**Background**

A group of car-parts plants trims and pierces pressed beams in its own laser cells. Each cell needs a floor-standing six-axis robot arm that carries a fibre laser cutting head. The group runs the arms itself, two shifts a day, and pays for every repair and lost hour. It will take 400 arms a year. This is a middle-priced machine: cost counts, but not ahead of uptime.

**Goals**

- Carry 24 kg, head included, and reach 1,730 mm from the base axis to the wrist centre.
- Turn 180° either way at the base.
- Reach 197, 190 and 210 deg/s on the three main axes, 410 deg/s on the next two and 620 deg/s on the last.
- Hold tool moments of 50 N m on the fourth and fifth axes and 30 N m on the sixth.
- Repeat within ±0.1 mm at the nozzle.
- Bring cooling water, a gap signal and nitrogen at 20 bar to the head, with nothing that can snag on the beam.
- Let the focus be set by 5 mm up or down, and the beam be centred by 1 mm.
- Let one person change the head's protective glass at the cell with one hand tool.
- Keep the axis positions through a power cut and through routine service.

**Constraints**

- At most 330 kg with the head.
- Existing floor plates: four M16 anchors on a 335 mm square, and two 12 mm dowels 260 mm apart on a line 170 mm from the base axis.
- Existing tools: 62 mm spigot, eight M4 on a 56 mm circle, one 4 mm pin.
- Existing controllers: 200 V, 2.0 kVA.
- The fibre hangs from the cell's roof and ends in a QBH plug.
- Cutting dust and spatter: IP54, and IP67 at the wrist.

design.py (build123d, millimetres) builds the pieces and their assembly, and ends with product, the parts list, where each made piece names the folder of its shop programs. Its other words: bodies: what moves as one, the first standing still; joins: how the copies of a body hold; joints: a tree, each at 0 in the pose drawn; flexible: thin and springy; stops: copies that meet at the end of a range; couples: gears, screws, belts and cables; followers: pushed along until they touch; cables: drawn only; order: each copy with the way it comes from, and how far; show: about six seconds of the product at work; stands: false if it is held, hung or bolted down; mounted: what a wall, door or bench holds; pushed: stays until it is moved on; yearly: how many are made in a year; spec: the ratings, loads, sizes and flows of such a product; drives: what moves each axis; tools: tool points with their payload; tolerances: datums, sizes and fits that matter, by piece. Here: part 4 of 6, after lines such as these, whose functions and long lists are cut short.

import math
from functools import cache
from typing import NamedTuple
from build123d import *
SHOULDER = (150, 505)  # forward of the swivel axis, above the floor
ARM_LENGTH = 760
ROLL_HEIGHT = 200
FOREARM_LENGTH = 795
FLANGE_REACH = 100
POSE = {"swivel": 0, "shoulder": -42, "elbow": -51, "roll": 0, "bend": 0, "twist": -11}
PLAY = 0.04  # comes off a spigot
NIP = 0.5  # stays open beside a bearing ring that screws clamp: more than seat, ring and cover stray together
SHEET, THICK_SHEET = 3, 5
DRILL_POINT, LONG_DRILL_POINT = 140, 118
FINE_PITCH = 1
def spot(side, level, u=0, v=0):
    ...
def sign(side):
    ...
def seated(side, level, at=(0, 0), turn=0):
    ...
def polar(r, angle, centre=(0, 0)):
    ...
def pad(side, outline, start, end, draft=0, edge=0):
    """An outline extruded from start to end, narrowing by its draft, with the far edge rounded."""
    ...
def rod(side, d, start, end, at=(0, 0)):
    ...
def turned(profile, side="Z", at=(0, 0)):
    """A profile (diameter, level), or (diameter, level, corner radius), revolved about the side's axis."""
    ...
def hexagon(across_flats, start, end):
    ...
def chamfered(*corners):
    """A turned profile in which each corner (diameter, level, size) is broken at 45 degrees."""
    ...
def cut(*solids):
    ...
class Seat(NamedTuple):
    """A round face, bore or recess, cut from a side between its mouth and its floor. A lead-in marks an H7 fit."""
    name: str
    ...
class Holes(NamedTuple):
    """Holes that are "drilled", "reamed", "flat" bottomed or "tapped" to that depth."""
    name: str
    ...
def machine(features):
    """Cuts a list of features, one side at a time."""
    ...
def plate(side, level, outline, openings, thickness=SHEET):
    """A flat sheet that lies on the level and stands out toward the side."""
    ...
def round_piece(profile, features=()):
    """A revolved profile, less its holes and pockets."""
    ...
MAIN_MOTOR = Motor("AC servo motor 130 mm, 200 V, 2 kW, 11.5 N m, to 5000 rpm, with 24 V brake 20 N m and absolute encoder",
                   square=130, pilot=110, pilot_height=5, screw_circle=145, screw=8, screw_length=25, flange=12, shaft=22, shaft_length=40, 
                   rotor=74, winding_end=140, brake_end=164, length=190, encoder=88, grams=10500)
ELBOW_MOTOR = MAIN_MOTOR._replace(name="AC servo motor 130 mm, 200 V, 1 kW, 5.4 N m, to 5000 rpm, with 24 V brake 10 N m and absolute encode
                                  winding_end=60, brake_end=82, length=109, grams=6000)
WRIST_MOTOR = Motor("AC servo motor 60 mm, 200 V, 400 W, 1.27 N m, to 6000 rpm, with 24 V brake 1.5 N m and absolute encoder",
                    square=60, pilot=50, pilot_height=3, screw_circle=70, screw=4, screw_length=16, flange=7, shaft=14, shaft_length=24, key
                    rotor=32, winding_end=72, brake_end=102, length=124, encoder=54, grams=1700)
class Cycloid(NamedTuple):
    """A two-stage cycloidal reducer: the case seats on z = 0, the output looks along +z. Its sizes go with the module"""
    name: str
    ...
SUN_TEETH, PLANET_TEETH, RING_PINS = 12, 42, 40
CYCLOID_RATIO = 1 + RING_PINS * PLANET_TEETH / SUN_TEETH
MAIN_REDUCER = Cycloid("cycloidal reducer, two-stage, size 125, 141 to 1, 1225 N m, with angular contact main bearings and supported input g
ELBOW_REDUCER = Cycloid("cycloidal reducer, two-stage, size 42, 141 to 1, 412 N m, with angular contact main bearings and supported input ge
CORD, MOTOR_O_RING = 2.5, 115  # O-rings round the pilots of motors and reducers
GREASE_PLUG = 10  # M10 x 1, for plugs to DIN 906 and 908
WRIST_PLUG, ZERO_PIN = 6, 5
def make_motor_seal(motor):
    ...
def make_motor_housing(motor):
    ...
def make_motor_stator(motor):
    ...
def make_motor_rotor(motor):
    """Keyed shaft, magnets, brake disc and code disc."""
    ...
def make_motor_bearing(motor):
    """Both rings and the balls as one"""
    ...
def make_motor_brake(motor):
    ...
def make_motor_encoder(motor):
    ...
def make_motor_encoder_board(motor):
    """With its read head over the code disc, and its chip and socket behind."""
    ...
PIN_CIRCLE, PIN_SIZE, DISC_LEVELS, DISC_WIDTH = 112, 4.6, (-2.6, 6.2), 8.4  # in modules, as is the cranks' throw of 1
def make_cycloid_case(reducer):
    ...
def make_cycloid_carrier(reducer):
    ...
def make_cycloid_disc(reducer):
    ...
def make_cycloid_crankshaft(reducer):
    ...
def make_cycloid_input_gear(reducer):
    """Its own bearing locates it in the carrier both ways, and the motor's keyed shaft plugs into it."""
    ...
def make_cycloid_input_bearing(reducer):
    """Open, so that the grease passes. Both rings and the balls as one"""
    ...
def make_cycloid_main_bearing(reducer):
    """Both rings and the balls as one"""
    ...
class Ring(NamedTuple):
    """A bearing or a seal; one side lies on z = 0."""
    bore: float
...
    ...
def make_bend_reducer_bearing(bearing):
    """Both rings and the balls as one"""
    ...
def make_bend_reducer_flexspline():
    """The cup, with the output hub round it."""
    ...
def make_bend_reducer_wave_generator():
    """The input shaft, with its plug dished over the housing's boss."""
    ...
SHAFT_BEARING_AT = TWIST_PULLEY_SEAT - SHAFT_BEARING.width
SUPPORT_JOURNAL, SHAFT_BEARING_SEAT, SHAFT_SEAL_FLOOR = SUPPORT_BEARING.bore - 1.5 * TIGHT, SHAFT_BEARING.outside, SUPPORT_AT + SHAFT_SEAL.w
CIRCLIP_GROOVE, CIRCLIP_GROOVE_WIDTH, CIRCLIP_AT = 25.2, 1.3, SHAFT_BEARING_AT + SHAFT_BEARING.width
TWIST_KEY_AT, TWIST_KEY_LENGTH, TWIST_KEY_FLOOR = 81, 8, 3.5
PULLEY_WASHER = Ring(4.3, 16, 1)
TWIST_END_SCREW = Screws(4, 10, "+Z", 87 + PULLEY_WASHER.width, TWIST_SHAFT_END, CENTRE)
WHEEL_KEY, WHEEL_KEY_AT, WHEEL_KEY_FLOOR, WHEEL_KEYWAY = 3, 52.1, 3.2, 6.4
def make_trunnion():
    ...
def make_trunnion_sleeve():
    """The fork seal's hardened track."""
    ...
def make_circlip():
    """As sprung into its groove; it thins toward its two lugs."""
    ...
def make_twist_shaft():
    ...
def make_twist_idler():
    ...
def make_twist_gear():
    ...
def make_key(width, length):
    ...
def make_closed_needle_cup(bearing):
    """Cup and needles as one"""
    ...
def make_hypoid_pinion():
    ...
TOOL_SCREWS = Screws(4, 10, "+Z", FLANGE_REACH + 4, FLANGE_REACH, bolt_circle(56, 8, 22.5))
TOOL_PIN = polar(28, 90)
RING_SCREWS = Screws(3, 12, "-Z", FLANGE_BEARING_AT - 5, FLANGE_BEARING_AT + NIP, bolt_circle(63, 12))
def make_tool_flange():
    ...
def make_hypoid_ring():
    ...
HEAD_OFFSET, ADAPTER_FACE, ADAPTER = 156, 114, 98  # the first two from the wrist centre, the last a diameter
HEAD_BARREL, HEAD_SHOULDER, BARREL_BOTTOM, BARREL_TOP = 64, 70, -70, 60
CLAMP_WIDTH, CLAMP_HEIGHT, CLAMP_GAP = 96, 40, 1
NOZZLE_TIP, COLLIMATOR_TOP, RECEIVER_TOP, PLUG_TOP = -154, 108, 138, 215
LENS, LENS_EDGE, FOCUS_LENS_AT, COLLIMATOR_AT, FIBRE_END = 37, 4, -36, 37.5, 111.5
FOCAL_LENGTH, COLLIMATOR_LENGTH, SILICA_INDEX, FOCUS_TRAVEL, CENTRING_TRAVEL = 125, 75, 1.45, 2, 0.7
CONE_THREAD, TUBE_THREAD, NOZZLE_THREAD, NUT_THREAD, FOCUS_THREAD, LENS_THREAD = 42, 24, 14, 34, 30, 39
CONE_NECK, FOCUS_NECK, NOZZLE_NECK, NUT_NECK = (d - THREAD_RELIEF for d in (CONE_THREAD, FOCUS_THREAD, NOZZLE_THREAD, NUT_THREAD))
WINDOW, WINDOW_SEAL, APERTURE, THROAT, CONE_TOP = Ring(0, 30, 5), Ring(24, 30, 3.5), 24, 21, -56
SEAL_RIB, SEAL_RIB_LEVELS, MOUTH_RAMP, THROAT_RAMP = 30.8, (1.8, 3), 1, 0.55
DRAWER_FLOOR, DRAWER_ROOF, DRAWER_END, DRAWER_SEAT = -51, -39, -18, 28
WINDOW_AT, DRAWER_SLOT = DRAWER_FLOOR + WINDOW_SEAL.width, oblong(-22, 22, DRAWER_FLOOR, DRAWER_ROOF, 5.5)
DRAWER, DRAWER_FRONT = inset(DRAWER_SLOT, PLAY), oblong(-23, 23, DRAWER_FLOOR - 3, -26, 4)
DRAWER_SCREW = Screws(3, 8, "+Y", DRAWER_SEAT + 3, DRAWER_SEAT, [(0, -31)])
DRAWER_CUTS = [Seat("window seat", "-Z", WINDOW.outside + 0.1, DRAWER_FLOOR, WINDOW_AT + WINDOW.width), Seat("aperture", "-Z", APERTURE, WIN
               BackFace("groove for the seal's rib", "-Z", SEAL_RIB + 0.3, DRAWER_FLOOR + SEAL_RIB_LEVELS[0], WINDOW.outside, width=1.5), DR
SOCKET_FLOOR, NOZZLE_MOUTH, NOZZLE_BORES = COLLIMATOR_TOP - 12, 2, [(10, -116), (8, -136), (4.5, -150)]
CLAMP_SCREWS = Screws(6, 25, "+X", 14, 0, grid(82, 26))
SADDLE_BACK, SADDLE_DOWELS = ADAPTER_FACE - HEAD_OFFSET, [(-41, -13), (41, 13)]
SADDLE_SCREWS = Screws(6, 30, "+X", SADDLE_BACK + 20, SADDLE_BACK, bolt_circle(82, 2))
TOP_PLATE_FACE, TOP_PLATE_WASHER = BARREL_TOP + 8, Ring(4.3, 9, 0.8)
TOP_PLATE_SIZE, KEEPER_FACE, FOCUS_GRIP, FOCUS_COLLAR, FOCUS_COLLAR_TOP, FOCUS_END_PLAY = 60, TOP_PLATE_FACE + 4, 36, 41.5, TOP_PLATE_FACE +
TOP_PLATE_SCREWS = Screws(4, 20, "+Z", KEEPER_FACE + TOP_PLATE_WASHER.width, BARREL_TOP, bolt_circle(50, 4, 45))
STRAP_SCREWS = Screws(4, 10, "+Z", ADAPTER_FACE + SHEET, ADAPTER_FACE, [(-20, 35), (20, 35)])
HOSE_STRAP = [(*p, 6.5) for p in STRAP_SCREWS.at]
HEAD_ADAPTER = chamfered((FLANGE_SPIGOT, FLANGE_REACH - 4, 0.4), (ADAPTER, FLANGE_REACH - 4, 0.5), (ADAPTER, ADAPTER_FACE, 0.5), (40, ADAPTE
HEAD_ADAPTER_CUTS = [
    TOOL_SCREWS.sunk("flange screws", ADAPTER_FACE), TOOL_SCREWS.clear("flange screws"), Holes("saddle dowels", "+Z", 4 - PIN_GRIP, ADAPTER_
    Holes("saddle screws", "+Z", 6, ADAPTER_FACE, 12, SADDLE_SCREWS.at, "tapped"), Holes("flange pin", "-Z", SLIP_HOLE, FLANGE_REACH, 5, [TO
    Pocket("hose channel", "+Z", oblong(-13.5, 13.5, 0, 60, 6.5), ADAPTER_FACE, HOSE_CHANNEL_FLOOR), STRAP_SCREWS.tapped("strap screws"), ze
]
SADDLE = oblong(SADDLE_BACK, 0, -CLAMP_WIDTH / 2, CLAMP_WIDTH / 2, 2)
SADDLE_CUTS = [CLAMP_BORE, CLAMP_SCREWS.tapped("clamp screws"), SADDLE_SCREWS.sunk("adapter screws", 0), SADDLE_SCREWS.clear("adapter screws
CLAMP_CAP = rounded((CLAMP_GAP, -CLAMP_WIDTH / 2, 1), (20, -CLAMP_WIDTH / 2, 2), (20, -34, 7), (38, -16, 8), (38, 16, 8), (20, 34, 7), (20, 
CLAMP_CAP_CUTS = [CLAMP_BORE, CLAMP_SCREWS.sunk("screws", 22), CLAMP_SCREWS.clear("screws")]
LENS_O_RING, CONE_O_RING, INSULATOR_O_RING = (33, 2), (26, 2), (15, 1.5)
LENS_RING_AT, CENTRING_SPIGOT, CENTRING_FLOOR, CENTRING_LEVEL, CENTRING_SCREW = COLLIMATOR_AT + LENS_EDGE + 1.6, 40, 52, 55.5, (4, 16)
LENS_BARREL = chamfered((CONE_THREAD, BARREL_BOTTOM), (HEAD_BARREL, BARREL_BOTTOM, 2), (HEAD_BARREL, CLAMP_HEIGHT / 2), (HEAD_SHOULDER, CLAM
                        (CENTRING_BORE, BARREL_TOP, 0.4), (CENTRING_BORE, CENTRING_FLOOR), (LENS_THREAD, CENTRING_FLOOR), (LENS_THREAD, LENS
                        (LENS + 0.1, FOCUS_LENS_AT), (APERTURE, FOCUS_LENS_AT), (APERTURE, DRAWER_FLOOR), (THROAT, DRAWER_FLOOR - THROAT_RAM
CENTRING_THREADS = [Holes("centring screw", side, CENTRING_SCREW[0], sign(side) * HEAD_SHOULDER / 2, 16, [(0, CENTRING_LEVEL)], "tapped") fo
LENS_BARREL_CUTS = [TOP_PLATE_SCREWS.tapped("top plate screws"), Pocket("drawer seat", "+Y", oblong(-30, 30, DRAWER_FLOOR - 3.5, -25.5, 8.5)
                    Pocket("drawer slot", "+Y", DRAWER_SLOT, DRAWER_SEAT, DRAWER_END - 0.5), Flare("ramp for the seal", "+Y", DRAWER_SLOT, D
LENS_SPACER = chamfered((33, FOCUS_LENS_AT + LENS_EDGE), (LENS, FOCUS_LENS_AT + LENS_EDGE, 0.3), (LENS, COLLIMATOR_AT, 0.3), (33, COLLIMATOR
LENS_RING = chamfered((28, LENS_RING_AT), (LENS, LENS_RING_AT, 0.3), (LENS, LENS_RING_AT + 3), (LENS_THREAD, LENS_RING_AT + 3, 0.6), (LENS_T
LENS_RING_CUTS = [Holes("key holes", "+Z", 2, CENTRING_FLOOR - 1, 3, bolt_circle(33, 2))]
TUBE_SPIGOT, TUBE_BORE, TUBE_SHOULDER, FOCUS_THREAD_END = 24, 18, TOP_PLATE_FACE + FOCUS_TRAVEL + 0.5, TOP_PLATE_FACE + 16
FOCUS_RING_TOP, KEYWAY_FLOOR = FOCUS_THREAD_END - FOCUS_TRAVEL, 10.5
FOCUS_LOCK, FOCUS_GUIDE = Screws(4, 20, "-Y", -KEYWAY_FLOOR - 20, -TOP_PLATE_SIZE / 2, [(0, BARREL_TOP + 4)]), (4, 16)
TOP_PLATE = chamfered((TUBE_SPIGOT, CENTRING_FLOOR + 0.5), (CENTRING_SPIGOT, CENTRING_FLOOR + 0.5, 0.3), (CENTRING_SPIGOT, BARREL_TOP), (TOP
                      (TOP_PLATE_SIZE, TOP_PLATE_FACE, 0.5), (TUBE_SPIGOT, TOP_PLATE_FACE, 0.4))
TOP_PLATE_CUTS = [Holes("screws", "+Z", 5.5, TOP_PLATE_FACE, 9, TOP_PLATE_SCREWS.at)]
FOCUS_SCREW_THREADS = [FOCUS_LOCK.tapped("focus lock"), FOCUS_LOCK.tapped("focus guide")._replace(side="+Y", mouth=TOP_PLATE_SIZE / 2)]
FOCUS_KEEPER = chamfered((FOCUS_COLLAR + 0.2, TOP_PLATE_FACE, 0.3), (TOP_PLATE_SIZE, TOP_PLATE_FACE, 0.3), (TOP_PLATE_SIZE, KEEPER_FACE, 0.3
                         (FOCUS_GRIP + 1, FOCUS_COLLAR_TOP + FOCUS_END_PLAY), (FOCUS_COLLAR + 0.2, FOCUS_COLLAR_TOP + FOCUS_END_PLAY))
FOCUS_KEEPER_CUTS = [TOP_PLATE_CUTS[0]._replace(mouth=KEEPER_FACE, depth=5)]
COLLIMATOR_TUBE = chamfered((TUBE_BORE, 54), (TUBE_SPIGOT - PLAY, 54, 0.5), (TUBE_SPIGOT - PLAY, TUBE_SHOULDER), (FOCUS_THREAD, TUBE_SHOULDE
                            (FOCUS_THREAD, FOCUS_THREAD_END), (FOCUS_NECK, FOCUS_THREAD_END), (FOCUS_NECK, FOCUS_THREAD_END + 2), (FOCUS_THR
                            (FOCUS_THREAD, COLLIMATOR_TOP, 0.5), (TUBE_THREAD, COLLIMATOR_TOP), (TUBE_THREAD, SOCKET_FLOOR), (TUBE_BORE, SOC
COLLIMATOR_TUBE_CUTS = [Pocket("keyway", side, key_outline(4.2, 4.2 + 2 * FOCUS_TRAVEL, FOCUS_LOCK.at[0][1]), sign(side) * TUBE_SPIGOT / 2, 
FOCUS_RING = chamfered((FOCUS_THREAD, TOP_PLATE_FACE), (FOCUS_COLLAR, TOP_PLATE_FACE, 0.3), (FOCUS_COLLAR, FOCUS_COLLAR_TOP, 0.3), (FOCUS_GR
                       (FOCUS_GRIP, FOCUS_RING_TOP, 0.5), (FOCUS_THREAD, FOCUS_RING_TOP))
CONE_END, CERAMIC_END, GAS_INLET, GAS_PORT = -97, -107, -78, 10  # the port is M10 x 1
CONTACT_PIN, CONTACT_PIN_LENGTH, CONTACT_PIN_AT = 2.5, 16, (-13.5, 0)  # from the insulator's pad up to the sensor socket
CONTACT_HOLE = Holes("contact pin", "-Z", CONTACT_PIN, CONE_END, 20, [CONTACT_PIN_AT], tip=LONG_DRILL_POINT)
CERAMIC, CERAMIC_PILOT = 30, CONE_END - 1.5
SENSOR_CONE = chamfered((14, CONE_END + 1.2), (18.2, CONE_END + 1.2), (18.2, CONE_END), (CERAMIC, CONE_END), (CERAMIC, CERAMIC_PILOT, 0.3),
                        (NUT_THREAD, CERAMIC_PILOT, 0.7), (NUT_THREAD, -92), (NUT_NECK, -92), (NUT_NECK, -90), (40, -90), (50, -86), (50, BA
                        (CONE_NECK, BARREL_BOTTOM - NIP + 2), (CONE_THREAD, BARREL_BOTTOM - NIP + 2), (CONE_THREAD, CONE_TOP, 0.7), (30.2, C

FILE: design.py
SENSOR_CONE_CUTS = [Seat("gas inlet face", "+Y", 13, 25, 24, [(0, GAS_INLET)]), Holes("gas inlet", "+Y", GAS_PORT, 24, 10, [(0, GAS_INLET)], "tapped", 15, fine=FINE_PITCH),
                    Seat("sensor socket face", "-X", 11, -25, -24, [(0, GAS_INLET)]), Holes("sensor socket", "-X", 5, -24, 7, [(0, GAS_INLET)], "tapped")]
RING_NUT = chamfered((22.4, -104), (40, -104, 2), (40, -91, 0.5), (NUT_THREAD, -91), (NUT_THREAD, -101), (22.4, -101))
# The nozzle's bores narrow with the beam, each ending in its drill's cone, down to a short land at the mouth
NOZZLE_STEPS = [corner for (d, z), (below, _) in zip(NOZZLE_BORES, [*NOZZLE_BORES[1:], (NOZZLE_MOUTH, NOZZLE_TIP)])
                for corner in ((d, z), (below, z - (d - below) / 2 / math.tan(math.radians(LONG_DRILL_POINT / 2))))]
NOZZLE = chamfered((NOZZLE_MOUTH, NOZZLE_TIP), (5, NOZZLE_TIP), (8, NOZZLE_TIP + 8), (18, CERAMIC_END - 6), (18, CERAMIC_END), (NOZZLE_NECK, CERAMIC_END), (NOZZLE_NECK, CERAMIC_END + 2), (NOZZLE_THREAD, CERAMIC_END + 2),
                   (NOZZLE_THREAD, CERAMIC_END + 8, 0.7), (NOZZLE_BORES[0][0], CERAMIC_END + 8), *NOZZLE_STEPS)


def thread(male, d, start, end, pitch=FINE_PITCH, side="Z", at=(0, 0)):
    return {"male": male, "d": d, "pitch": pitch, "from": list(spot(side, start, *at)), "to": list(spot(side, end, *at))}


HEAD_THREADS = {
    "Lens barrel": [thread(False, CONE_THREAD, BARREL_BOTTOM, CONE_TOP - 2), thread(False, LENS_THREAD, CENTRING_FLOOR, LENS_RING_AT + 2)],
    "Lens ring": [thread(True, LENS_THREAD, LENS_RING_AT + 3, CENTRING_FLOOR - 1)],
    "Focus ring": [thread(False, FOCUS_THREAD, FOCUS_RING_TOP, TOP_PLATE_FACE)],
    "Collimator tube": [thread(True, FOCUS_THREAD, TUBE_SHOULDER, FOCUS_THREAD_END), thread(False, TUBE_THREAD, COLLIMATOR_TOP, COLLIMATOR_TOP - 10)],
    "Sensor cone": [thread(True, CONE_THREAD, CONE_TOP, BARREL_BOTTOM - NIP + 2), thread(True, NUT_THREAD, CERAMIC_PILOT, -92)],
    "Nozzle nut": [thread(False, NUT_THREAD, -91, -99)],
    "Nozzle": [thread(True, NOZZLE_THREAD, CERAMIC_END + 8, CERAMIC_END + 2)],
}


def make_head_adapter():
    return round_piece(HEAD_ADAPTER, HEAD_ADAPTER_CUTS)


def make_head_saddle():
    with BuildPart() as saddle:
        add(pad("Z", SADDLE, -CLAMP_HEIGHT / 2, CLAMP_HEIGHT / 2))
        machine(SADDLE_CUTS)
    return saddle.part


def make_head_clamp():
    with BuildPart() as cap:
        add(pad("Z", CLAMP_CAP, -CLAMP_HEIGHT / 2, CLAMP_HEIGHT / 2))
        machine(CLAMP_CAP_CUTS)
    return cap.part


def make_lens_barrel():
    return round_piece(LENS_BARREL, LENS_BARREL_CUTS + CENTRING_THREADS)


def make_window_drawer():
    with BuildPart() as drawer:
        add([pad("Y", DRAWER, DRAWER_END, DRAWER_SEAT), pad("Y", DRAWER_FRONT, DRAWER_SEAT, DRAWER_SCREW.head)])
        machine(DRAWER_CUTS)
    return drawer.part


def make_window_seal():
    (bore, outside, height), (low, high) = WINDOW_SEAL, SEAL_RIB_LEVELS
    return round_piece([(bore, 0), (outside, 0), (outside, low), (SEAL_RIB, low + 0.3), (SEAL_RIB, low + 0.5), (outside, high), (outside, height), (bore, height)])


def make_lens_ring():
    return round_piece(LENS_RING, LENS_RING_CUTS)


def make_focus_ring():
    """Its knurl is not drawn"""
    return round_piece(FOCUS_RING)


def make_hose_strap():
    return plate("+Z", ADAPTER_FACE, HOSE_STRAP, STRAP_SCREWS.bores())


def make_lens_spacer():
    return round_piece(LENS_SPACER)


def make_head_top_plate():
    return round_piece(TOP_PLATE, TOP_PLATE_CUTS + FOCUS_SCREW_THREADS)


def make_focus_keeper():
    return round_piece(FOCUS_KEEPER, FOCUS_KEEPER_CUTS)


def make_collimator_tube():
    return round_piece(COLLIMATOR_TUBE, COLLIMATOR_TUBE_CUTS)


def make_sensor_cone():
    return round_piece(SENSOR_CONE, [*SENSOR_CONE_CUTS, CONTACT_HOLE])


def make_nozzle_nut():
    """Its knurl is not drawn"""
    return round_piece(RING_NUT)


def make_nozzle():
    return round_piece(NOZZLE)


def make_lens(focal_length):
    """Plano-convex; the flat side, on z = 0, looks toward the focus."""
    radius = focal_length * (SILICA_INDEX - 1)
    crown = LENS_EDGE + radius - math.sqrt(radius ** 2 - 16 ** 2)
    with BuildPart() as lens:
        with BuildSketch(Plane.XZ):
            with BuildLine():
                Polyline((0, crown), (0, 0), (LENS / 2, 0), (LENS / 2, LENS_EDGE), (16, LENS_EDGE))
                TangentArc((0, crown), (16, LENS_EDGE), tangent=(1, 0))
            make_face()
        revolve()
    return lens.part


def make_o_ring(bore, cord):
    with BuildPart() as ring:
        Torus((bore + cord) / 2, cord / 2)
    return ring.part


def make_nozzle_insulator():
    return round_piece([(NOZZLE_THREAD, CERAMIC_END), (22, CERAMIC_END), (22, -101), (CERAMIC - PLAY, -101), (CERAMIC - PLAY, CONE_END), (NOZZLE_THREAD, CONE_END)])


def make_fibre_receiver():
    return round_piece(chamfered((16, COLLIMATOR_TOP - 9), (TUBE_THREAD, COLLIMATOR_TOP - 9), (TUBE_THREAD, COLLIMATOR_TOP), (34, COLLIMATOR_TOP, 1), (34, 128, 1), (28, 128), (28, RECEIVER_TOP, 2), (16, RECEIVER_TOP)))


WATER_PORTS = [(-1, 160), (1, 148)]  # side, height


def make_fibre_plug():
    with BuildPart() as plug:
        add(turned([(0, FIBRE_END), (16, FIBRE_END), (16, RECEIVER_TOP), (20, RECEIVER_TOP), (20, 170), (17, 174), (17, 200), (12, PLUG_TOP), (0, PLUG_TOP)]))
        add([rod("Y", 9, 0, way * 20, (0, z)) for way, z in WATER_PORTS])
    return plug.part


LINE_PLUG = 20


def make_line_plug():
    return round_piece([(0, 0), (12, 0), (16, 14), (16, 40), (LINE_PLUG, 40), (LINE_PLUG, 56, 1), (13, 56), (13, 46), (0, 46)])


def make_gas_fitting():
    """A screwed fitting with its nut."""
    with BuildPart() as fitting:
        add([rod("Z", GAS_PORT, -8, 0), hexagon(11, 0, 5), hexagon(12, 5, 16)])
        cut(rod("Z", 4, -8, 16))
    return fitting.part


def make_fitting(bore):
    """A straight fitting with an M5 stud."""
    with BuildPart() as fitting:
        add([rod("Z", 5, -4, 0), hexagon(9, 0, 5), rod("Z", 9, 5, 16)])
        cut(rod("Z", bore, -4, 16))
    return fitting.part


# ---------------------------------------------------------------- places
BASE_FRAME = Rot(0, 0, -90)
TURRET_FRAME = BASE_FRAME * Rot(0, 0, POSE["swivel"])
ARM_FRAME = TURRET_FRAME * Pos(spot("Y", 0, *SHOULDER)) * Rot(0, POSE["shoulder"], 0)
ELBOW_FRAME = ARM_FRAME * Pos(0, 0, ARM_LENGTH) * Rot(0, -POSE["elbow"], 0)
BARREL_FRAME = ELBOW_FRAME * Pos(0, 0, ROLL_HEIGHT)
FOREARM_FRAME = BARREL_FRAME * Rot(POSE["roll"], 0, 0)
WRIST_FRAME = FOREARM_FRAME * Pos(FOREARM_LENGTH, 0, 0) * Rot(0, -POSE["bend"], 0)
HEAD_FRAME = WRIST_FRAME * Rot(POSE["twist"], 0, 0) * Pos(HEAD_OFFSET, 0, 0)
FLANGE_FRAME = HEAD_FRAME * seated("+X", -HEAD_OFFSET)
FRAMES = {"base": BASE_FRAME, "turret": TURRET_FRAME, "lower arm": ARM_FRAME, "elbow housing": ELBOW_FRAME, "forearm": FOREARM_FRAME, "wrist": WRIST_FRAME, "flange": HEAD_FRAME}


class MainJoint(NamedTuple):
    """Motor and reducer case ride on one link, the carrier on the other; sense is the carrier's turn for one degree of the joint."""
    name: str
    reducer: Cycloid
    seat: Location
    sense: int
    motor_turn: float
    case_link: str
    carrier_link: str

    angle = property(lambda self: self.sense * POSE[self.name])
    carrier = property(lambda self: self.seat * Rot(0, 0, self.angle))
    gear = property(lambda self: self.seat * Rot(0, 0, CYCLOID_RATIO * self.angle))
    rotor = property(lambda self: self.gear * Pos(0, 0, -self.reducer.motor_gap))
    motor = property(lambda self: self.seat * Pos(0, 0, -self.reducer.motor_gap) * Rot(0, 0, self.motor_turn))
    cranks = property(lambda self: [self.carrier * Pos(*p) * Rot(0, 0, -RING_PINS * self.angle) for p in self.reducer.cranks])
    bearings = property(lambda self: [self.seat * Pos(0, 0, z * self.reducer.module) for z in (-14, 16)])
    seal = property(lambda self: self.seat * seated("-Z", self.reducer.body_end))

    @property
    def discs(self):
        m = self.reducer.module
        return [self.carrier * Pos(*polar(m, turn - RING_PINS * self.angle), (z + DISC_WIDTH / 2) * m) * Rot(0, turn, 0) for z, turn in zip(DISC_LEVELS, (0, 180))]


SWIVEL_JOINT = MainJoint("swivel", MAIN_REDUCER, TURRET_FRAME * seated("-Z", SWIVEL_SEAT), 1, 135, "turret", "base")
SHOULDER_JOINT = MainJoint("shoulder", MAIN_REDUCER, TURRET_FRAME * seated("-Y", SHOULDER_SEAT, SHOULDER), -1, 90, "turret", "lower arm")
ELBOW_JOINT = MainJoint("elbow", ELBOW_REDUCER, ELBOW_FRAME * seated("-Y", ELBOW_SEAT), -1, 180, "elbow housing", "lower arm")
LARGE_JOINTS = (SWIVEL_JOINT, SHOULDER_JOINT)
BELTS = (BEND_BELT, TWIST_BELT)
ROLL_MOTOR_PLACE = BARREL_FRAME * seated("+Y", ROLL_MOTOR_FACE, (ROLL_MOTOR_AT, 0))
BELT_MOTOR_PLACES = [FOREARM_FRAME * seated(drive.side, drive.motor_face, drive.motor, turn) for drive, turn in zip(BELTS, (180, 0))]
WRIST_MOTOR_PLACES = [ROLL_MOTOR_PLACE, *BELT_MOTOR_PLACES]
ROLL_REDUCER_PLACE, RETAINER_PLACE = BARREL_FRAME * seated("+X", BARREL_REAR), BARREL_FRAME * seated("+X", BARREL_FRONT)
ROLL_OUTPUT_PLACE, ROLL_SHAFT_PLACE = FOREARM_FRAME * seated("+X", BARREL_REAR), FOREARM_FRAME * seated("+X", 0)
BEVEL_WHEEL_PLACE, BEVEL_PINION_PLACE = BARREL_FRAME * seated("+X", ROLL_MOTOR_AT), BARREL_FRAME * seated("-Y", 0, (ROLL_MOTOR_AT, 0))
BEND_REDUCER_PLACE = FOREARM_FRAME * seated("+Y", BEND_REDUCER_SEAT, WRIST)
BEND_PULLEY_PLACE, TRUNNION_PLACE = FOREARM_FRAME * seated("-Y", 0, WRIST), FOREARM_FRAME * seated("+Y", 0, WRIST)
USER_PORTS = [(BASE_FRAME, "-X", PLATE_FACE, USER_SOCKET, AIR_INLET), (ELBOW_FRAME, "+Y", USER_PLATE_FACE + SHEET, ARM_SOCKET, AIR_OUTLET)]
USER_SOCKET_PLACES = [frame * seated(side, level, at) for frame, side, level, at, _ in USER_PORTS]
AIR_UNION_PLACES = [frame * seated(side, level, at) for frame, side, level, _, at in USER_PORTS]


def mouths(frame, holes):
    return [frame * seated(hole.side, hole.mouth, p) for hole in holes for p in hole.at]


def meshed(driver_at, driver_turn, driver_teeth, at, teeth):
    """The turn at which a spur gear's gap meets its driver's tooth."""
    line = math.degrees(math.atan2(driver_at[1] - at[1], at[0] - driver_at[0]))
    return line + 180 + 180 / teeth + (line - driver_turn) * driver_teeth / teeth


PINION_TURN = -HYPOID_RATIO * POSE["twist"]
IDLER_TURN = meshed(PINION_AT, PINION_TURN, WHEEL_TEETH, IDLER_AT, IDLER_TEETH)
SHAFT_PLACE = WRIST_FRAME * seated("+Y", 0, turn=meshed(IDLER_AT, IDLER_TURN, IDLER_TEETH, (0, 0), SHAFT_TEETH))
IDLER_PLACE = WRIST_FRAME * seated("+Y", 0, IDLER_AT, IDLER_TURN)
PINION_PLACE = WRIST_FRAME * seated("+Y", 0, PINION_AT, PINION_TURN)
SMALL_BEARING_PLACE = SHAFT_PLACE * Pos(0, 0, SMALL_BEARING_AT)
STOP_PLACES = [ARM_FRAME * seated("+Y", level - STOP_SLOT, at) for at, level in STOP_SEATS.values()]
SLIDE_PLACE = BASE_FRAME * seated("+Z", TRACK_FLOOR, (SLIDE_AT, 0), 90)
BUFFER_PLACES = [*mouths(STOP_PLACES[0], STOP_BLOCK_THREADS), *mouths(STOP_PLACES[1], STOP_BLOCK_THREADS), *mouths(SLIDE_PLACE, STOP_SLIDE_THREADS)]
WRIST_PLUG_PLACES = mouths(BARREL_FRAME, ROLL_GREASE_PORTS) + mouths(WRIST_FRAME, WRIST_GREASE_PORTS)
FOREARM_PLUG_PLACES = mouths(FOREARM_FRAME, FOREARM_HOLES)
CENTRING_PLACES = [place * Pos(0, 0, CENTRING_SCREW[1] - (HEAD_SHOULDER - CENTRING_SPIGOT) / 2) for place in mouths(HEAD_FRAME, CENTRING_THREADS)]
LINE_GROMMET_PLACE = BASE_FRAME * seated("+X", BLANK_SCREWS.head, BLANK_COVER_AT)
COUPLER_PLACE = ELBOW_FRAME * seated("-Y", SHELF, COUPLER_AT)
CLIP_PLACES = [*[ARM_FRAME * seated("-Y", CLIP_SEAT, p) for p in CLIPS], TURRET_FRAME * seated("+Z", BOX_FLOOR, BOX_CLIP, 90)]
LOOP_CLIP_PLACES, LOOP_TRACK_PLACES = ([BASE_FRAME * seated("+Z", RING_FLOOR, turn=angle), TURRET_FRAME * seated("-Z", LOOP_ROOF, turn=-angle)] for angle in (LOOP_CLIP_ANGLE, LOOP_TRACK_ANGLE))
SOURCE_PLUG_PLACE = BASE_FRAME * seated("+X", -1150, (-190, 10), 90)
EARTH_PLACE, GREASE_UNION_PLACE = BASE_FRAME * Pos(*EARTH_SCREW.at[0], JUNCTION_SEAT), BASE_FRAME * seated("-X", PLATE_FACE, GREASE_OUTLET)
GREASE_PLUG_PLACES = [GREASE_UNION_PLACE * Pos(0, 0, 14), ARM_FRAME * seated("-Y", SHOULDER_SCREW_FACE), ARM_FRAME * seated("-Y", ELBOW_SCREW_FACE, ELBOW)]
INLET_PLACES = [frame * seated(port.side, port.mouth, port.at[0]) for frame, port in ((TURRET_FRAME, SWIVEL_INLET), (TURRET_FRAME, SHOULDER_INLET), (ELBOW_FRAME, ELBOW_INLET))]
LINE_PLUG_PLACES = [BASE_FRAME * seated("-X", -500, (y, LINE_PLUG / 2)) for y in (-47, -77, -17)]  # on the floor, for gap controller, chiller and gas supply
SET_SCREW_PLACES = [BEVEL_PINION_PLACE * seated("-X", -BEVEL_PINION_HUB / 2, (0, BEVEL_PINION_BACK - 5)),
                    *[place * seated("-X", -MOTOR_PULLEY_HUB / 2, (0, MOTOR_PULLEY_SCREW)) for place in BELT_MOTOR_PLACES],
                    *[BEVEL_WHEEL_PLACE * seated(side, sign(side) * BEVEL_WHEEL_HUB / 2, (0, BEVEL_WHEEL_BACK - 4.5)) for side in ("+X", "-X")]]
DOWEL_PLACES = [*[WRIST_FRAME * seated("+Y", TWIST_EAR - 6, p) for p in GEAR_COVER_DOWELS], FLANGE_FRAME * Pos(*TOOL_PIN, FLANGE_REACH - 6),
                *[FLANGE_FRAME * Pos(*p, ADAPTER_FACE - 6) for p in SADDLE_DOWELS]]

SCREWS = {  # pattern, its frame, the body that carries it
    "Connector plate screw": (CONNECTOR_PLATE_SCREWS, BASE_FRAME, "base"),
    "Main socket screw": (MAIN_SOCKET_SCREWS, BASE_FRAME, "base"),
    "Base socket screw": (USER_SOCKET_SCREWS, USER_SOCKET_PLACES[0], "base"),
    "Service cover screw": (SERVICE_SCREWS, BASE_FRAME, "base"),
    "Blank cover screw": (BLANK_SCREWS, BASE_FRAME, "base"),
    "Board screw": (BOARD_SCREWS, BASE_FRAME, "base"),
    "Pack screw": (BATTERY_SCREWS, BASE_FRAME, "base"),
    "Strip screw": (TERMINAL_SCREWS, BASE_FRAME, "base"),
    "Earth screw": (EARTH_SCREW, BASE_FRAME, "base"),
    "Junction box screw": (JUNCTION_SCREWS, BASE_FRAME, "base"),
    "Loop clip screw": (LOOP_CLIP_SCREWS, LOOP_CLIP_PLACES[0], "base"),
    "Floor track screw, thread lock": (LOOP_TRACK_SCREWS, LOOP_TRACK_PLACES[0], "base"),
    "Roof clip screw, thread lock": (LOOP_CLIP_SCREWS, LOOP_CLIP_PLACES[1], "turret"),
    "Roof track screw, thread lock": (LOOP_TRACK_SCREWS, LOOP_TRACK_PLACES[1], "turret"),
    "Track cover screw": (TRACK_SCREWS, BASE_FRAME, "base"),
    "Swivel carrier screw": (MAIN_REDUCER.carrier_screws, SWIVEL_JOINT.carrier, "base"),
    "Swivel case screw": (MAIN_REDUCER.case_screws, SWIVEL_JOINT.seat, "turret"),
    "Swivel motor screw, thread lock": (MAIN_MOTOR.screws, SWIVEL_JOINT.motor, "turret"),  # the compound also seals these threads, which open into the grease
    "Box clip screw": (BOX_CLIP_SCREWS, TURRET_FRAME, "turret"),
    "Lid screw": (LID_SCREWS, TURRET_FRAME, "turret"),
    "Side plate screw": (SIDE_PLATE_SCREWS, TURRET_FRAME, "turret"),
    "Zero lug screw": (ZERO_LUG_SCREW, TURRET_FRAME, "turret"),
    "Shoulder case screw": (MAIN_REDUCER.case_screws, SHOULDER_JOINT.seat, "turret"),
    "Shoulder motor screw, thread lock": (MAIN_MOTOR.screws, SHOULDER_JOINT.motor, "turret"),  # sealed likewise
    "Shoulder carrier screw": (MAIN_REDUCER.carrier_screws, SHOULDER_JOINT.carrier, "lower arm"),
    "Shoulder stop screw": (STOP_SCREWS, STOP_PLACES[0], "lower arm"),
    "Elbow stop screw": (STOP_SCREWS, STOP_PLACES[1], "lower arm"),
    "Clip screw": (CLIP_SCREWS, ARM_FRAME, "lower arm"),
    "Elbow carrier screw": (ELBOW_REDUCER.carrier_screws, ELBOW_JOINT.carrier, "lower arm"),
    "Elbow case screw": (ELBOW_REDUCER.case_screws, ELBOW_JOINT.seat, "elbow housing"),
    "Elbow motor screw": (ELBOW_MOTOR.screws, ELBOW_JOINT.motor, "elbow housing"),
    "Gear case screw": (GEAR_CASE_SCREWS, ELBOW_FRAME, "elbow housing"),

    "Roll motor screw": (WRIST_MOTOR.screws, ROLL_MOTOR_PLACE, "elbow housing"),
    "Retainer screw": (RETAINER_SCREWS, RETAINER_PLACE, "elbow housing"),
    "Cable cover screw": (COVER_SCREWS, ELBOW_FRAME, "elbow housing"),
    "Coupler screw, thread lock": (COUPLER_SCREWS, COUPLER_PLACE, "elbow housing"),
    "User plate screw, thread lock": (USER_PLATE_SCREWS, ELBOW_FRAME, "elbow housing"),
    "Arm socket screw": (USER_SOCKET_SCREWS, USER_SOCKET_PLACES[1], "elbow housing"),
    "Bracket screw, thread lock": (BRACKET_SCREWS, ELBOW_FRAME, "elbow housing"),
    "Equipment screw, thread lock": (VALVE_SCREWS, ELBOW_FRAME, "elbow housing"),
    "Roll output screw, thread lock": (ROLL_OUTPUT_SCREWS, ROLL_OUTPUT_PLACE, "forearm"),
    "Forearm root screw": (ROOT_SCREWS, FOREARM_FRAME, "forearm"),
    "Bend motor screw, thread lock": (BELT_MOTOR_SCREWS, BELT_MOTOR_PLACES[0], "forearm"),
    "Twist motor screw, thread lock": (BELT_MOTOR_SCREWS, BELT_MOTOR_PLACES[1], "forearm"),
    "Bend tension screw, thread lock": (BEND_BELT.plate_screws, FOREARM_FRAME, "forearm"),
    "Twist tension screw, thread lock": (TWIST_BELT.plate_screws, FOREARM_FRAME, "forearm"),
    "Bend housing screw": (BEND_HOUSING_SCREWS, FOREARM_FRAME, "forearm"),
    "Trunnion screw, thread lock": (TRUNNION_SCREWS, FOREARM_FRAME, "forearm"),
    "Bend cover screw": (BEND_COVER_SCREWS, FOREARM_FRAME, "forearm"),
    "Twist cover screw": (TWIST_COVER_SCREWS, FOREARM_FRAME, "forearm"),
    "Bend pulley screw, thread lock": (BEND_PULLEY_SCREWS, BEND_PULLEY_PLACE, "bend input"),
    "Shaft end screw, thread lock": (TWIST_END_SCREW, SHAFT_PLACE, "twist shaft"),
    "Bend output screw, thread lock": (BEND_OUTPUT_SCREWS, WRIST_FRAME, "wrist"),
    "Gear cover screw": (GEAR_COVER_SCREWS, WRIST_FRAME, "wrist"),
    "Seal cover screw": (SEAL_COVER_SCREWS, WRIST_FRAME, "wrist"),
    "Ring gear screw, thread lock": (RING_SCREWS, FLANGE_FRAME, "flange"),
    "Tool screw": (TOOL_SCREWS, FLANGE_FRAME, "flange"),
    "Saddle screw": (SADDLE_SCREWS, HEAD_FRAME, "flange"),
    "Clamp screw": (CLAMP_SCREWS, HEAD_FRAME, "flange"),
    "Top plate screw": (TOP_PLATE_SCREWS, HEAD_FRAME, "flange"),
    "Focus lock screw": (FOCUS_LOCK, HEAD_FRAME, "flange"),
    "Drawer screw": (DRAWER_SCREW, HEAD_FRAME, "flange"),
    "Strap screw, thread lock": (STRAP_SCREWS, FLANGE_FRAME, "flange"),
}


def screws(name):
    pattern, frame, _ = SCREWS[name]
    return pattern.on(frame)


def at_each(places, piece):
    return [place * piece for place in places]


def motor_bearings(motor, places):
    return at_each([place * Pos(0, 0, z) for place in places for z in (-motor.flange, 1 - motor.flange - motor.winding_end)], make_motor_bearing(motor))


def reducer_seal(reducer):
    return make_lip_seal(Ring(reducer.carrier, 124 * reducer.module, 7 * reducer.module))


if __name__ == "__main__":
    assembly = Compound(children=[
        BASE_FRAME * make_base(),  # Base-1
        BASE_FRAME * make_connector_plate(),  # Connector plate-1
        BASE_FRAME * make_connector_plate_gasket(),  # Connector plate gasket-1
        BASE_FRAME * make_service_cover(),  # Service cover-1
        BASE_FRAME * make_blank_cover(),  # Blank cover-1
        BASE_FRAME * make_service_cover_gasket(),  # Service cover gasket-1
        BASE_FRAME * make_blank_cover_gasket(),  # Blank cover gasket-1
        LINE_GROMMET_PLACE * make_gland_grommet(LINE_GROMMET, LINE_WAYS),  # Line grommet-1
        SLIDE_PLACE * make_stop_slide(),  # Stop slide-1
        BASE_FRAME * make_track_cover(),  # Track cover-1
        BASE_FRAME * make_junction_box(),  # Junction box-1
        BASE_FRAME * Pos(-283, 50, JUNCTION_SEAT) * make_terminal_strip(),  # Terminal strip-1
        BASE_FRAME * seated("-X", PLATE_FACE, MAIN_SOCKETS["power"][0]) * make_main_socket(MAIN_SOCKETS["power"][1]),  # Power connector-1
        BASE_FRAME * seated("-X", PLATE_FACE, MAIN_SOCKETS["encoder"][0]) * make_main_socket(MAIN_SOCKETS["encoder"][1]),  # Signal connector-1
        *at_each(USER_SOCKET_PLACES, make_user_socket()),  # User connector
        *at_each(AIR_UNION_PLACES, make_union(AIR_THREAD, AIR_PORT)),  # Air union
        *at_each([place * seated("-Z", -SHEET) for place in AIR_UNION_PLACES], make_union_nut(AIR_THREAD)),  # Air union nut
        *at_each([place * Pos(0, 0, 15) for place in AIR_UNION_PLACES], make_set_screw(AIR_PORT, 10)),  # Air plug
        GREASE_UNION_PLACE * make_union(GREASE_THREAD, GREASE_PLUG),  # Grease union-1
        GREASE_UNION_PLACE * seated("-Z", -SHEET) * make_union_nut(GREASE_THREAD),  # Grease union nut-1
        BASE_FRAME * seated("-Z", PEDESTAL_CEILING) * make_grease_fitting(),  # Grease fitting-1
        EARTH_PLACE * make_earth_lug(),  # Earth lug-1
        BASE_FRAME * Pos(0, 0, DRUM_TOP) * make_ring(DUST_SEAL),  # Swivel dust seal-1
        *at_each([BASE_FRAME * seated("+X", COVER_SEAT, p) for p in BOARD_POSTS], make_standoff()),  # Standoff
        BASE_FRAME * seated("+X", COVER_SEAT + STANDOFF, BOARD_AT) * make_battery_board(),  # Battery board-1
        BASE_FRAME * seated("+X", COVER_SEAT, BATTERY_AT) * make_battery(),  # Backup battery-1
        TURRET_FRAME * make_turret(),  # Turret-1
        TURRET_FRAME * make_cable_box_lid(),  # Cable box lid-1
        TURRET_FRAME * make_cable_box_side_plate(),  # Cable box side plate-1
        TURRET_FRAME * Pos(*HARNESS_OUTLET, BOX_TOP) * make_grommet(HARNESS_GROMMET),  # Harness grommet-1
        TURRET_FRAME * Pos(*LEAD_OUTLET, BOX_TOP) * make_gland_grommet(LEAD_GROMMET, LEAD_WAYS),  # Lead grommet-1
        *at_each([j.seat for j in LARGE_JOINTS], make_cycloid_case(MAIN_REDUCER)),  # Main reducer case
        *at_each([j.carrier for j in LARGE_JOINTS], make_cycloid_carrier(MAIN_REDUCER)),  # Main reducer carrier
        *at_each([p for j in LARGE_JOINTS for p in j.bearings], make_cycloid_main_bearing(MAIN_REDUCER)),  # Main reducer bearing
        *at_each([p for j in LARGE_JOINTS for p in j.cranks], make_cycloid_crankshaft(MAIN_REDUCER)),  # Main reducer crankshaft
        *at_each([p for j in LARGE_JOINTS for p in j.discs], make_cycloid_disc(MAIN_REDUCER)),  # Main reducer disc
        *at_each([j.gear for j in LARGE_JOINTS], make_cycloid_input_gear(MAIN_REDUCER)),  # Main reducer input gear
        *at_each([j.carrier for j in LARGE_JOINTS], make_cycloid_input_bearing(MAIN_REDUCER)),  # Main reducer input bearing
        *at_each([j.seal for j in LARGE_JOINTS], reducer_seal(MAIN_REDUCER)),  # Main reducer seal
        *at_each([j.motor for j in LARGE_JOINTS], make_motor_housing(MAIN_MOTOR)),  # Main motor housing
        *at_each([j.motor for j in LARGE_JOINTS], make_motor_stator(MAIN_MOTOR)),  # Main motor stator
        *at_each([j.rotor for j in LARGE_JOINTS], make_motor_rotor(MAIN_MOTOR)),  # Main motor rotor
        *motor_bearings(MAIN_MOTOR, [j.motor for j in LARGE_JOINTS]),  # Main motor bearing
        *at_each([j.motor for j in LARGE_JOINTS], make_motor_brake(MAIN_MOTOR)),  # Main motor brake
        *at_each([j.motor for j in LARGE_JOINTS], make_motor_encoder(MAIN_MOTOR)),  # Main motor encoder
        *at_each([j.motor for j in LARGE_JOINTS], make_motor_encoder_board(MAIN_MOTOR)),  # Main motor encoder board
        *at_each([j.motor for j in LARGE_JOINTS], make_motor_seal(MAIN_MOTOR)),  # Main motor shaft seal
        *at_each([j.motor * Pos(0, 0, -0.4 * CORD) for j in (*LARGE_JOINTS, ELBOW_JOINT)], make_o_ring(MOTOR_O_RING, CORD)),  # Pilot O-ring
        *at_each([j.seat * Pos(0, 0, 0.4 * CORD) for j in LARGE_JOINTS], make_o_ring(MAIN_REDUCER.o_ring, CORD)),  # Main case O-ring
        ELBOW_JOINT.seat * Pos(0, 0, 0.4 * CORD) * make_o_ring(ELBOW_REDUCER.o_ring, CORD),  # Elbow case O-ring-1
        *at_each(INLET_PLACES, make_set_screw(GREASE_PLUG, 8)),  # Grease inlet plug
        ARM_FRAME * make_lower_arm(),  # Lower arm-1
        *at_each(CLIP_PLACES, make_harness_clip()),  # Harness clip
        *at_each(LOOP_CLIP_PLACES, make_loop_clip()),  # Loop clip
        *at_each(LOOP_TRACK_PLACES, make_loop_track()),  # Loop track
        *at_each(STOP_PLACES, make_stop_block()),  # Stop block
        *at_each(BUFFER_PLACES, make_stop_buffer()),  # Stop buffer
        *[screw for place in BUFFER_PLACES for screw in BUFFER_SCREW.on(place)],  # Buffer screw, thread lock
        *at_each(GREASE_PLUG_PLACES, make_grease_plug()),  # Grease plug
        ELBOW_FRAME * make_elbow_housing(),  # Elbow housing-1
        ELBOW_JOINT.seat * make_cycloid_case(ELBOW_REDUCER),  # Elbow reducer case-1
        ELBOW_JOINT.carrier * make_cycloid_carrier(ELBOW_REDUCER),  # Elbow reducer carrier-1
        *at_each(ELBOW_JOINT.bearings, make_cycloid_main_bearing(ELBOW_REDUCER)),  # Elbow reducer bearing
        *at_each(ELBOW_JOINT.cranks, make_cycloid_crankshaft(ELBOW_REDUCER)),  # Elbow reducer crankshaft
        *at_each(ELBOW_JOINT.discs, make_cycloid_disc(ELBOW_REDUCER)),  # Elbow reducer disc
        ELBOW_JOINT.gear * make_cycloid_input_gear(ELBOW_REDUCER),  # Elbow reducer input gear-1
        ELBOW_JOINT.carrier * make_cycloid_input_bearing(ELBOW_REDUCER),  # Elbow reducer input bearing-1
        ELBOW_JOINT.seal * reducer_seal(ELBOW_REDUCER),  # Elbow reducer seal-1
        ELBOW_JOINT.motor * make_motor_housing(ELBOW_MOTOR),  # Elbow motor housing-1
        ELBOW_JOINT.motor * make_motor_stator(ELBOW_MOTOR),  # Elbow motor stator-1
        ELBOW_JOINT.rotor * make_motor_rotor(ELBOW_MOTOR),  # Elbow motor rotor-1
        *motor_bearings(ELBOW_MOTOR, [ELBOW_JOINT.motor]),  # Elbow motor bearing
        ELBOW_JOINT.motor * make_motor_brake(ELBOW_MOTOR),  # Elbow motor brake-1
        ELBOW_JOINT.motor * make_motor_encoder(ELBOW_MOTOR),  # Elbow motor encoder-1
        ELBOW_JOINT.motor * make_motor_encoder_board(ELBOW_MOTOR),  # Elbow motor encoder board-1
        ELBOW_JOINT.motor * make_motor_seal(ELBOW_MOTOR),  # Elbow motor shaft seal-1
        ELBOW_FRAME * make_cable_cover(),  # Cable cover-1
        ELBOW_FRAME * seated("+Y", COVER_TOP, COVER_INLET) * make_grommet(COVER_GROMMET),  # Cover grommet-1
        COUPLER_PLACE * make_lead_coupler(),  # Lead coupler-1
        ELBOW_FRAME * make_user_plate(),  # User plate-1
        ELBOW_FRAME * make_harness_bracket(),  # Harness bracket-1
        ELBOW_FRAME * make_cable_tie(),  # Cable tie-1
        ELBOW_FRAME * make_valve_unit(),  # Process unit-1
        BARREL_FRAME * make_roll_gear_case(),  # Roll gear case-1
        *at_each(WRIST_MOTOR_PLACES, make_motor_housing(WRIST_MOTOR)),  # Wrist motor housing
        *at_each(WRIST_MOTOR_PLACES, make_motor_stator(WRIST_MOTOR)),  # Wrist motor stator
        *at_each(WRIST_MOTOR_PLACES, make_motor_rotor(WRIST_MOTOR)),  # Wrist motor rotor
        *motor_bearings(WRIST_MOTOR, WRIST_MOTOR_PLACES),  # Wrist motor bearing
        *at_each(WRIST_MOTOR_PLACES, make_motor_brake(WRIST_MOTOR)),  # Wrist motor brake
        *at_each(WRIST_MOTOR_PLACES, make_motor_encoder(WRIST_MOTOR)),  # Wrist motor encoder
        *at_each(WRIST_MOTOR_PLACES, make_motor_encoder_board(WRIST_MOTOR)),  # Wrist motor encoder board
        *at_each(WRIST_MOTOR_PLACES, make_motor_seal(WRIST_MOTOR)),  # Wrist motor shaft seal
        BEVEL_PINION_PLACE * make_roll_bevel_pinion(),  # Roll bevel pinion-1
        BEVEL_WHEEL_PLACE * make_roll_bevel_wheel(),  # Roll bevel gear-1
        BEVEL_WHEEL_PLACE * Pos(0, 0, BEVEL_WHEEL_BACK) * make_ring(BEVEL_SHIM),  # Bevel shim-1
        *at_each(WRIST_PLUG_PLACES, make_set_screw(WRIST_PLUG, 6)),  # Wrist grease plug
        *at_each(SET_SCREW_PLACES, make_set_screw(4, 6)),  # Set screw, thread lock
        ROLL_REDUCER_PLACE * make_roll_reducer_housing(),  # Roll circular spline-1
        ROLL_REDUCER_PLACE * make_roll_reducer_wave_generator(),  # Roll wave generator-1
        ROLL_OUTPUT_PLACE * make_roll_reducer_flexspline(),  # Roll flexspline-1
        ROLL_SHAFT_PLACE * make_roll_shaft(),  # Roll shaft-1
        ROLL_SHAFT_PLACE * make_roll_spacer(),  # Roll spacer-1
        ROLL_SHAFT_PLACE * make_passage_tube(),  # Passage tube-1
        ROLL_SHAFT_PLACE * make_seal_sleeve(),  # Seal sleeve-1
        ROLL_SHAFT_PLACE * Pos(0, 0, SLEEVE_END) * make_ring(ROLL_SHIM),  # Roll shim-1
        BARREL_FRAME * seated("+X", ROLL_BEARING_AT) * make_outer_ring(ROLL_BEARING),  # Roll bearing outer ring-1
        FOREARM_FRAME * seated("+X", ROLL_BEARING_AT) * make_inner_ring(ROLL_BEARING),  # Roll bearing inner ring-1
        RETAINER_PLACE * make_roll_bearing_retainer(),  # Roll bearing retainer-1
        RETAINER_PLACE * seated("-Z", RETAINER_LENGTH) * make_lip_seal(ROLL_SEAL),  # Roll front seal-1
        BARREL_FRAME * seated("+X", GEAR_CASE_REAR) * make_lip_seal(TUBE_SEAL),  # Roll rear seal-1
        FOREARM_FRAME * make_forearm(),  # Forearm-1
        *at_each([FOREARM_FRAME * seated(side, sign(side) * TROUGH_FLOOR, LEAD_HOLE) for side in ("-Y", "+Y")], make_sealing_bush(LEAD_BUSH)),  # Forearm grommet
        *at_each([ROLL_SHAFT_PLACE * Pos(*p, ROOT_SCREWS.face) for p in ROOT_CABLE_HOLES], make_root_grommet()),  # Root grommet
        *at_each(FOREARM_PLUG_PLACES, make_set_screw(FOREARM_HOLES[0].d, 8)),  # Forearm plug, thread lock
        FOREARM_FRAME * make_bend_belt_cover(),  # Bend belt cover-1
        FOREARM_FRAME * make_twist_belt_cover(),  # Twist belt cover-1
        *at_each([FOREARM_FRAME * seated("-Y", max(d.motor_face, d.plate_screws.head), d.motor) for d in BELTS], make_motor_plate()),  # Motor plate
        *at_each(BELT_MOTOR_PLACES, make_motor_pulley()),  # Motor pulley
        FOREARM_FRAME * seated("-Y", BEND_BELT.belt_level, BEND_BELT.motor, BEND_BELT.slope) * make_belt(BEND_BELT),  # Bend belt-1
        FOREARM_FRAME * seated("-Y", TWIST_BELT.belt_level, TWIST_BELT.motor, TWIST_BELT.slope) * make_belt(TWIST_BELT),  # Twist belt-1
        BEND_PULLEY_PLACE * make_bend_pulley(),  # Bend pulley-1
        BEND_REDUCER_PLACE * make_bend_reducer_housing(),  # Bend circular spline-1
        BEND_REDUCER_PLACE * make_bend_reducer_wave_generator(),  # Bend wave generator-1
        BEND_REDUCER_PLACE * Pos(0, 0, BEND_INPUT_BEARING_AT - BEND_INPUT_SEAL.width) * make_lip_seal(BEND_INPUT_SEAL),  # Bend input seal-1
        BEND_REDUCER_PLACE * Pos(0, 0, BEND_INPUT_BEARING_AT) * make_bend_reducer_bearing(BEND_INPUT_BEARING),  # Bend input bearing-1
        BEND_REDUCER_PLACE * Pos(0, 0, BEND_TAIL_BEARING_AT) * make_bend_reducer_bearing(BEND_TAIL_BEARING),  # Bend tail bearing-1
        WRIST_FRAME * seated("+Y", BEND_REDUCER_SEAT) * make_bend_reducer_flexspline(),  # Bend flexspline-1
        TRUNNION_PLACE * make_trunnion(),  # Trunnion-1
        TRUNNION_PLACE * make_trunnion_sleeve(),  # Trunnion sleeve-1
        TRUNNION_PLACE * seated("-Z", SHAFT_SEAL_FLOOR) * make_lip_seal(SHAFT_SEAL),  # Twist shaft seal-1
        WRIST_FRAME * seated("-Y", GEAR_COVER_FACE) * make_lip_seal(FORK_SEAL),  # Fork seal-1
        TRUNNION_PLACE * Pos(0, 0, SUPPORT_AT) * make_inner_ring(SUPPORT_BEARING),  # Support bearing inner ring-1
        SHAFT_PLACE * Pos(0, 0, SUPPORT_AT) * make_outer_ring(SUPPORT_BEARING),  # Support bearing outer ring-1
        TRUNNION_PLACE * Pos(0, 0, SHAFT_BEARING_AT) * make_outer_ring(SHAFT_BEARING),  # Shaft bearing outer ring-1
        SHAFT_PLACE * Pos(0, 0, SHAFT_BEARING_AT) * make_inner_ring(SHAFT_BEARING),  # Shaft bearing inner ring-1
        TRUNNION_PLACE * Pos(0, 0, CIRCLIP_AT) * make_circlip(),  # Shaft bearing circlip-1
        WRIST_FRAME * make_wrist_body(),  # Wrist body-1
        WRIST_FRAME * make_gear_cover(),  # Gear cover-1
        WRIST_FRAME * make_seal_cover(),  # Seal cover-1
        SHAFT_PLACE * make_twist_shaft(),  # Twist shaft-1
        SHAFT_PLACE * make_twist_pulley(),  # Twist pulley-1
        SHAFT_PLACE * Pos(TWIST_KEY_FLOOR, 0, TWIST_KEY_AT) * make_key(TWIST_KEY, TWIST_KEY_LENGTH),  # Pulley key-1
        SHAFT_PLACE * seated("-Z", TWIST_END_SCREW.head) * make_ring(PULLEY_WASHER),  # Pulley washer-1
        SMALL_BEARING_PLACE * make_outer_ring(SMALL_BEARING),  # Small bearing outer ring-1
        SMALL_BEARING_PLACE * make_inner_ring(SMALL_BEARING),  # Small bearing inner ring-1
        PINION_PLACE * Pos(0, 0, TWIST_EAR) * make_closed_needle_cup(PINION_BEARING),  # Pinion bearing-1
        *at_each([PINION_PLACE * Pos(0, 0, z) for z in (THRUST_FLOOR + THRUST_WASHER.width, GEAR_TO)], make_ring(THRUST_BEARING)),  # Thrust bearing
        *at_each([PINION_PLACE * Pos(0, 0, z) for z in (THRUST_FLOOR, GEAR_TO + THRUST_BEARING.width)], make_ring(THRUST_WASHER)),  # Thrust washer
        PINION_PLACE * Pos(0, 0, NOSE_BEARING_AT) * make_ring(NOSE_BEARING),  # Nose bearing-1
        IDLER_PLACE * make_twist_idler(),  # Twist idler-1
        IDLER_PLACE * Pos(0, 0, TWIST_EAR - 16) * make_dowel(IDLER_BEARING.bore, 16),  # Idler pin-1
        IDLER_PLACE * Pos(0, 0, GEAR_FROM) * make_outer_ring(IDLER_BEARING),  # Idler bearing outer ring-1
        IDLER_PLACE * Pos(0, 0, GEAR_FROM) * make_inner_ring(IDLER_BEARING),  # Idler bearing inner ring-1
        *at_each([IDLER_PLACE * Pos(0, 0, z) for z in (GEAR_FLOOR, GEAR_TO)], make_ring(IDLER_SHIM)),  # Idler shim
        PINION_PLACE * make_twist_gear(),  # Twist gear-1
        PINION_PLACE * Pos(WHEEL_KEY_FLOOR, 0, WHEEL_KEY_AT) * make_key(WHEEL_KEY, GEAR_TO - GEAR_FROM),  # Gear key-1
        PINION_PLACE * Pos(0, 0, THRUST_ROOF - PINION_SHIM.width) * make_ring(PINION_SHIM),  # Pinion shim-1
        PINION_PLACE * make_hypoid_pinion(),  # Hypoid pinion-1
        FLANGE_FRAME * make_hypoid_ring(),  # Hypoid ring gear-1
        FLANGE_FRAME * Pos(0, 0, FLANGE_BEARING_AT - RING_SHIM.width) * make_ring(RING_SHIM),  # Ring gear shim-1
        WRIST_FRAME * seated("+X", FLANGE_BEARING_AT) * make_outer_ring(FLANGE_BEARING),  # Flange bearing outer ring-1

        FLANGE_FRAME * Pos(0, 0, FLANGE_BEARING_AT) * make_inner_ring(FLANGE_BEARING),  # Flange bearing inner ring-1
        WRIST_FRAME * seated("+X", FLANGE_SHIM_AT) * make_ring(FLANGE_SHIM),  # Flange bearing shim-1
        WRIST_FRAME * seated("-X", SEAL_COVER_FACE) * make_lip_seal(FLANGE_SEAL),  # Flange seal-1
        WRIST_FRAME * seated("+X", INNER_SEAL_AT) * make_lip_seal(INNER_SEAL),  # Flange inner seal-1
        FLANGE_FRAME * make_tool_flange(),  # Tool flange-1
        *at_each(DOWEL_PLACES, make_dowel(4, 10)),  # Dowel
        FLANGE_FRAME * make_head_adapter(),  # Head adapter-1
        FLANGE_FRAME * make_hose_strap(),  # Hose strap-1
        HEAD_FRAME * make_head_saddle(),  # Head saddle-1
        HEAD_FRAME * make_head_clamp(),  # Head clamp-1
        HEAD_FRAME * make_lens_barrel(),  # Lens barrel-1
        HEAD_FRAME * Pos(0, 0, FOCUS_LENS_AT) * make_lens(FOCAL_LENGTH),  # Focusing lens-1
        HEAD_FRAME * make_lens_spacer(),  # Lens spacer-1
        HEAD_FRAME * seated("-Z", COLLIMATOR_AT + LENS_EDGE) * make_lens(COLLIMATOR_LENGTH),  # Collimating lens-1
        HEAD_FRAME * Pos(0, 0, LENS_RING_AT - 0.8) * make_o_ring(*LENS_O_RING),  # Lens O-ring-1
        HEAD_FRAME * make_lens_ring(),  # Lens ring-1
        *at_each(CENTRING_PLACES, make_set_screw(*CENTRING_SCREW)),  # Centring screw
        *at_each([HEAD_FRAME * Pos(*p, KEEPER_FACE) for p in TOP_PLATE_SCREWS.at], make_ring(TOP_PLATE_WASHER)),  # Top plate washer
        HEAD_FRAME * make_head_top_plate(),  # Head top plate-1
        HEAD_FRAME * make_collimator_tube(),  # Collimator tube-1
        HEAD_FRAME * make_focus_ring(),  # Focus ring-1
        HEAD_FRAME * make_focus_keeper(),  # Focus keeper-1
        HEAD_FRAME * seated("+Y", KEYWAY_FLOOR + 0.2 + FOCUS_GUIDE[1], FOCUS_LOCK.at[0]) * make_set_screw(*FOCUS_GUIDE),  # Focus guide screw, thread lock-1
        HEAD_FRAME * make_fibre_receiver(),  # Fibre receiver-1
        HEAD_FRAME * make_fibre_plug(),  # Fibre plug-1
        SOURCE_PLUG_PLACE * make_fibre_plug(),  # Source plug-1
        LINE_PLUG_PLACES[0] * make_line_plug(),  # Sensor line plug-1
        LINE_PLUG_PLACES[1] * make_line_plug(),  # Chiller plug-1
        LINE_PLUG_PLACES[2] * make_line_plug(),  # Gas plug-1
        HEAD_FRAME * Pos(0, 0, WINDOW_AT) * make_ring(WINDOW),  # Protective window-1
        HEAD_FRAME * Pos(0, 0, DRAWER_FLOOR) * make_window_seal(),  # Window seal-1
        HEAD_FRAME * make_window_drawer(),  # Window drawer-1
        HEAD_FRAME * Pos(0, 0, CONE_TOP - 0.75) * make_o_ring(*CONE_O_RING),  # Cone O-ring-1
        HEAD_FRAME * make_sensor_cone(),  # Sensor cone-1
        HEAD_FRAME * seated("+Y", 24, (0, GAS_INLET)) * make_gas_fitting(),  # Gas fitting-1
        HEAD_FRAME * seated("-X", -24, (0, GAS_INLET)) * make_fitting(1),  # Sensor socket-1
        HEAD_FRAME * Pos(*CONTACT_PIN_AT, CONE_END) * make_dowel(CONTACT_PIN - PLAY, CONTACT_PIN_LENGTH),  # Contact pin-1
        HEAD_FRAME * Pos(0, 0, CONE_END + 0.6) * make_o_ring(*INSULATOR_O_RING),  # Insulator O-ring-1
        HEAD_FRAME * make_nozzle_insulator(),  # Nozzle insulator-1
        HEAD_FRAME * make_nozzle_nut(),  # Nozzle nut-1
        HEAD_FRAME * make_nozzle(),  # Nozzle-1
        *screws("Connector plate screw"),  # Connector plate screw
        *screws("Main socket screw"),  # Main socket screw
        *screws("Base socket screw"),  # Base socket screw
        *screws("Service cover screw"),  # Service cover screw
        *screws("Blank cover screw"),  # Blank cover screw
        *screws("Board screw"),  # Board screw
        *screws("Pack screw"),  # Pack screw
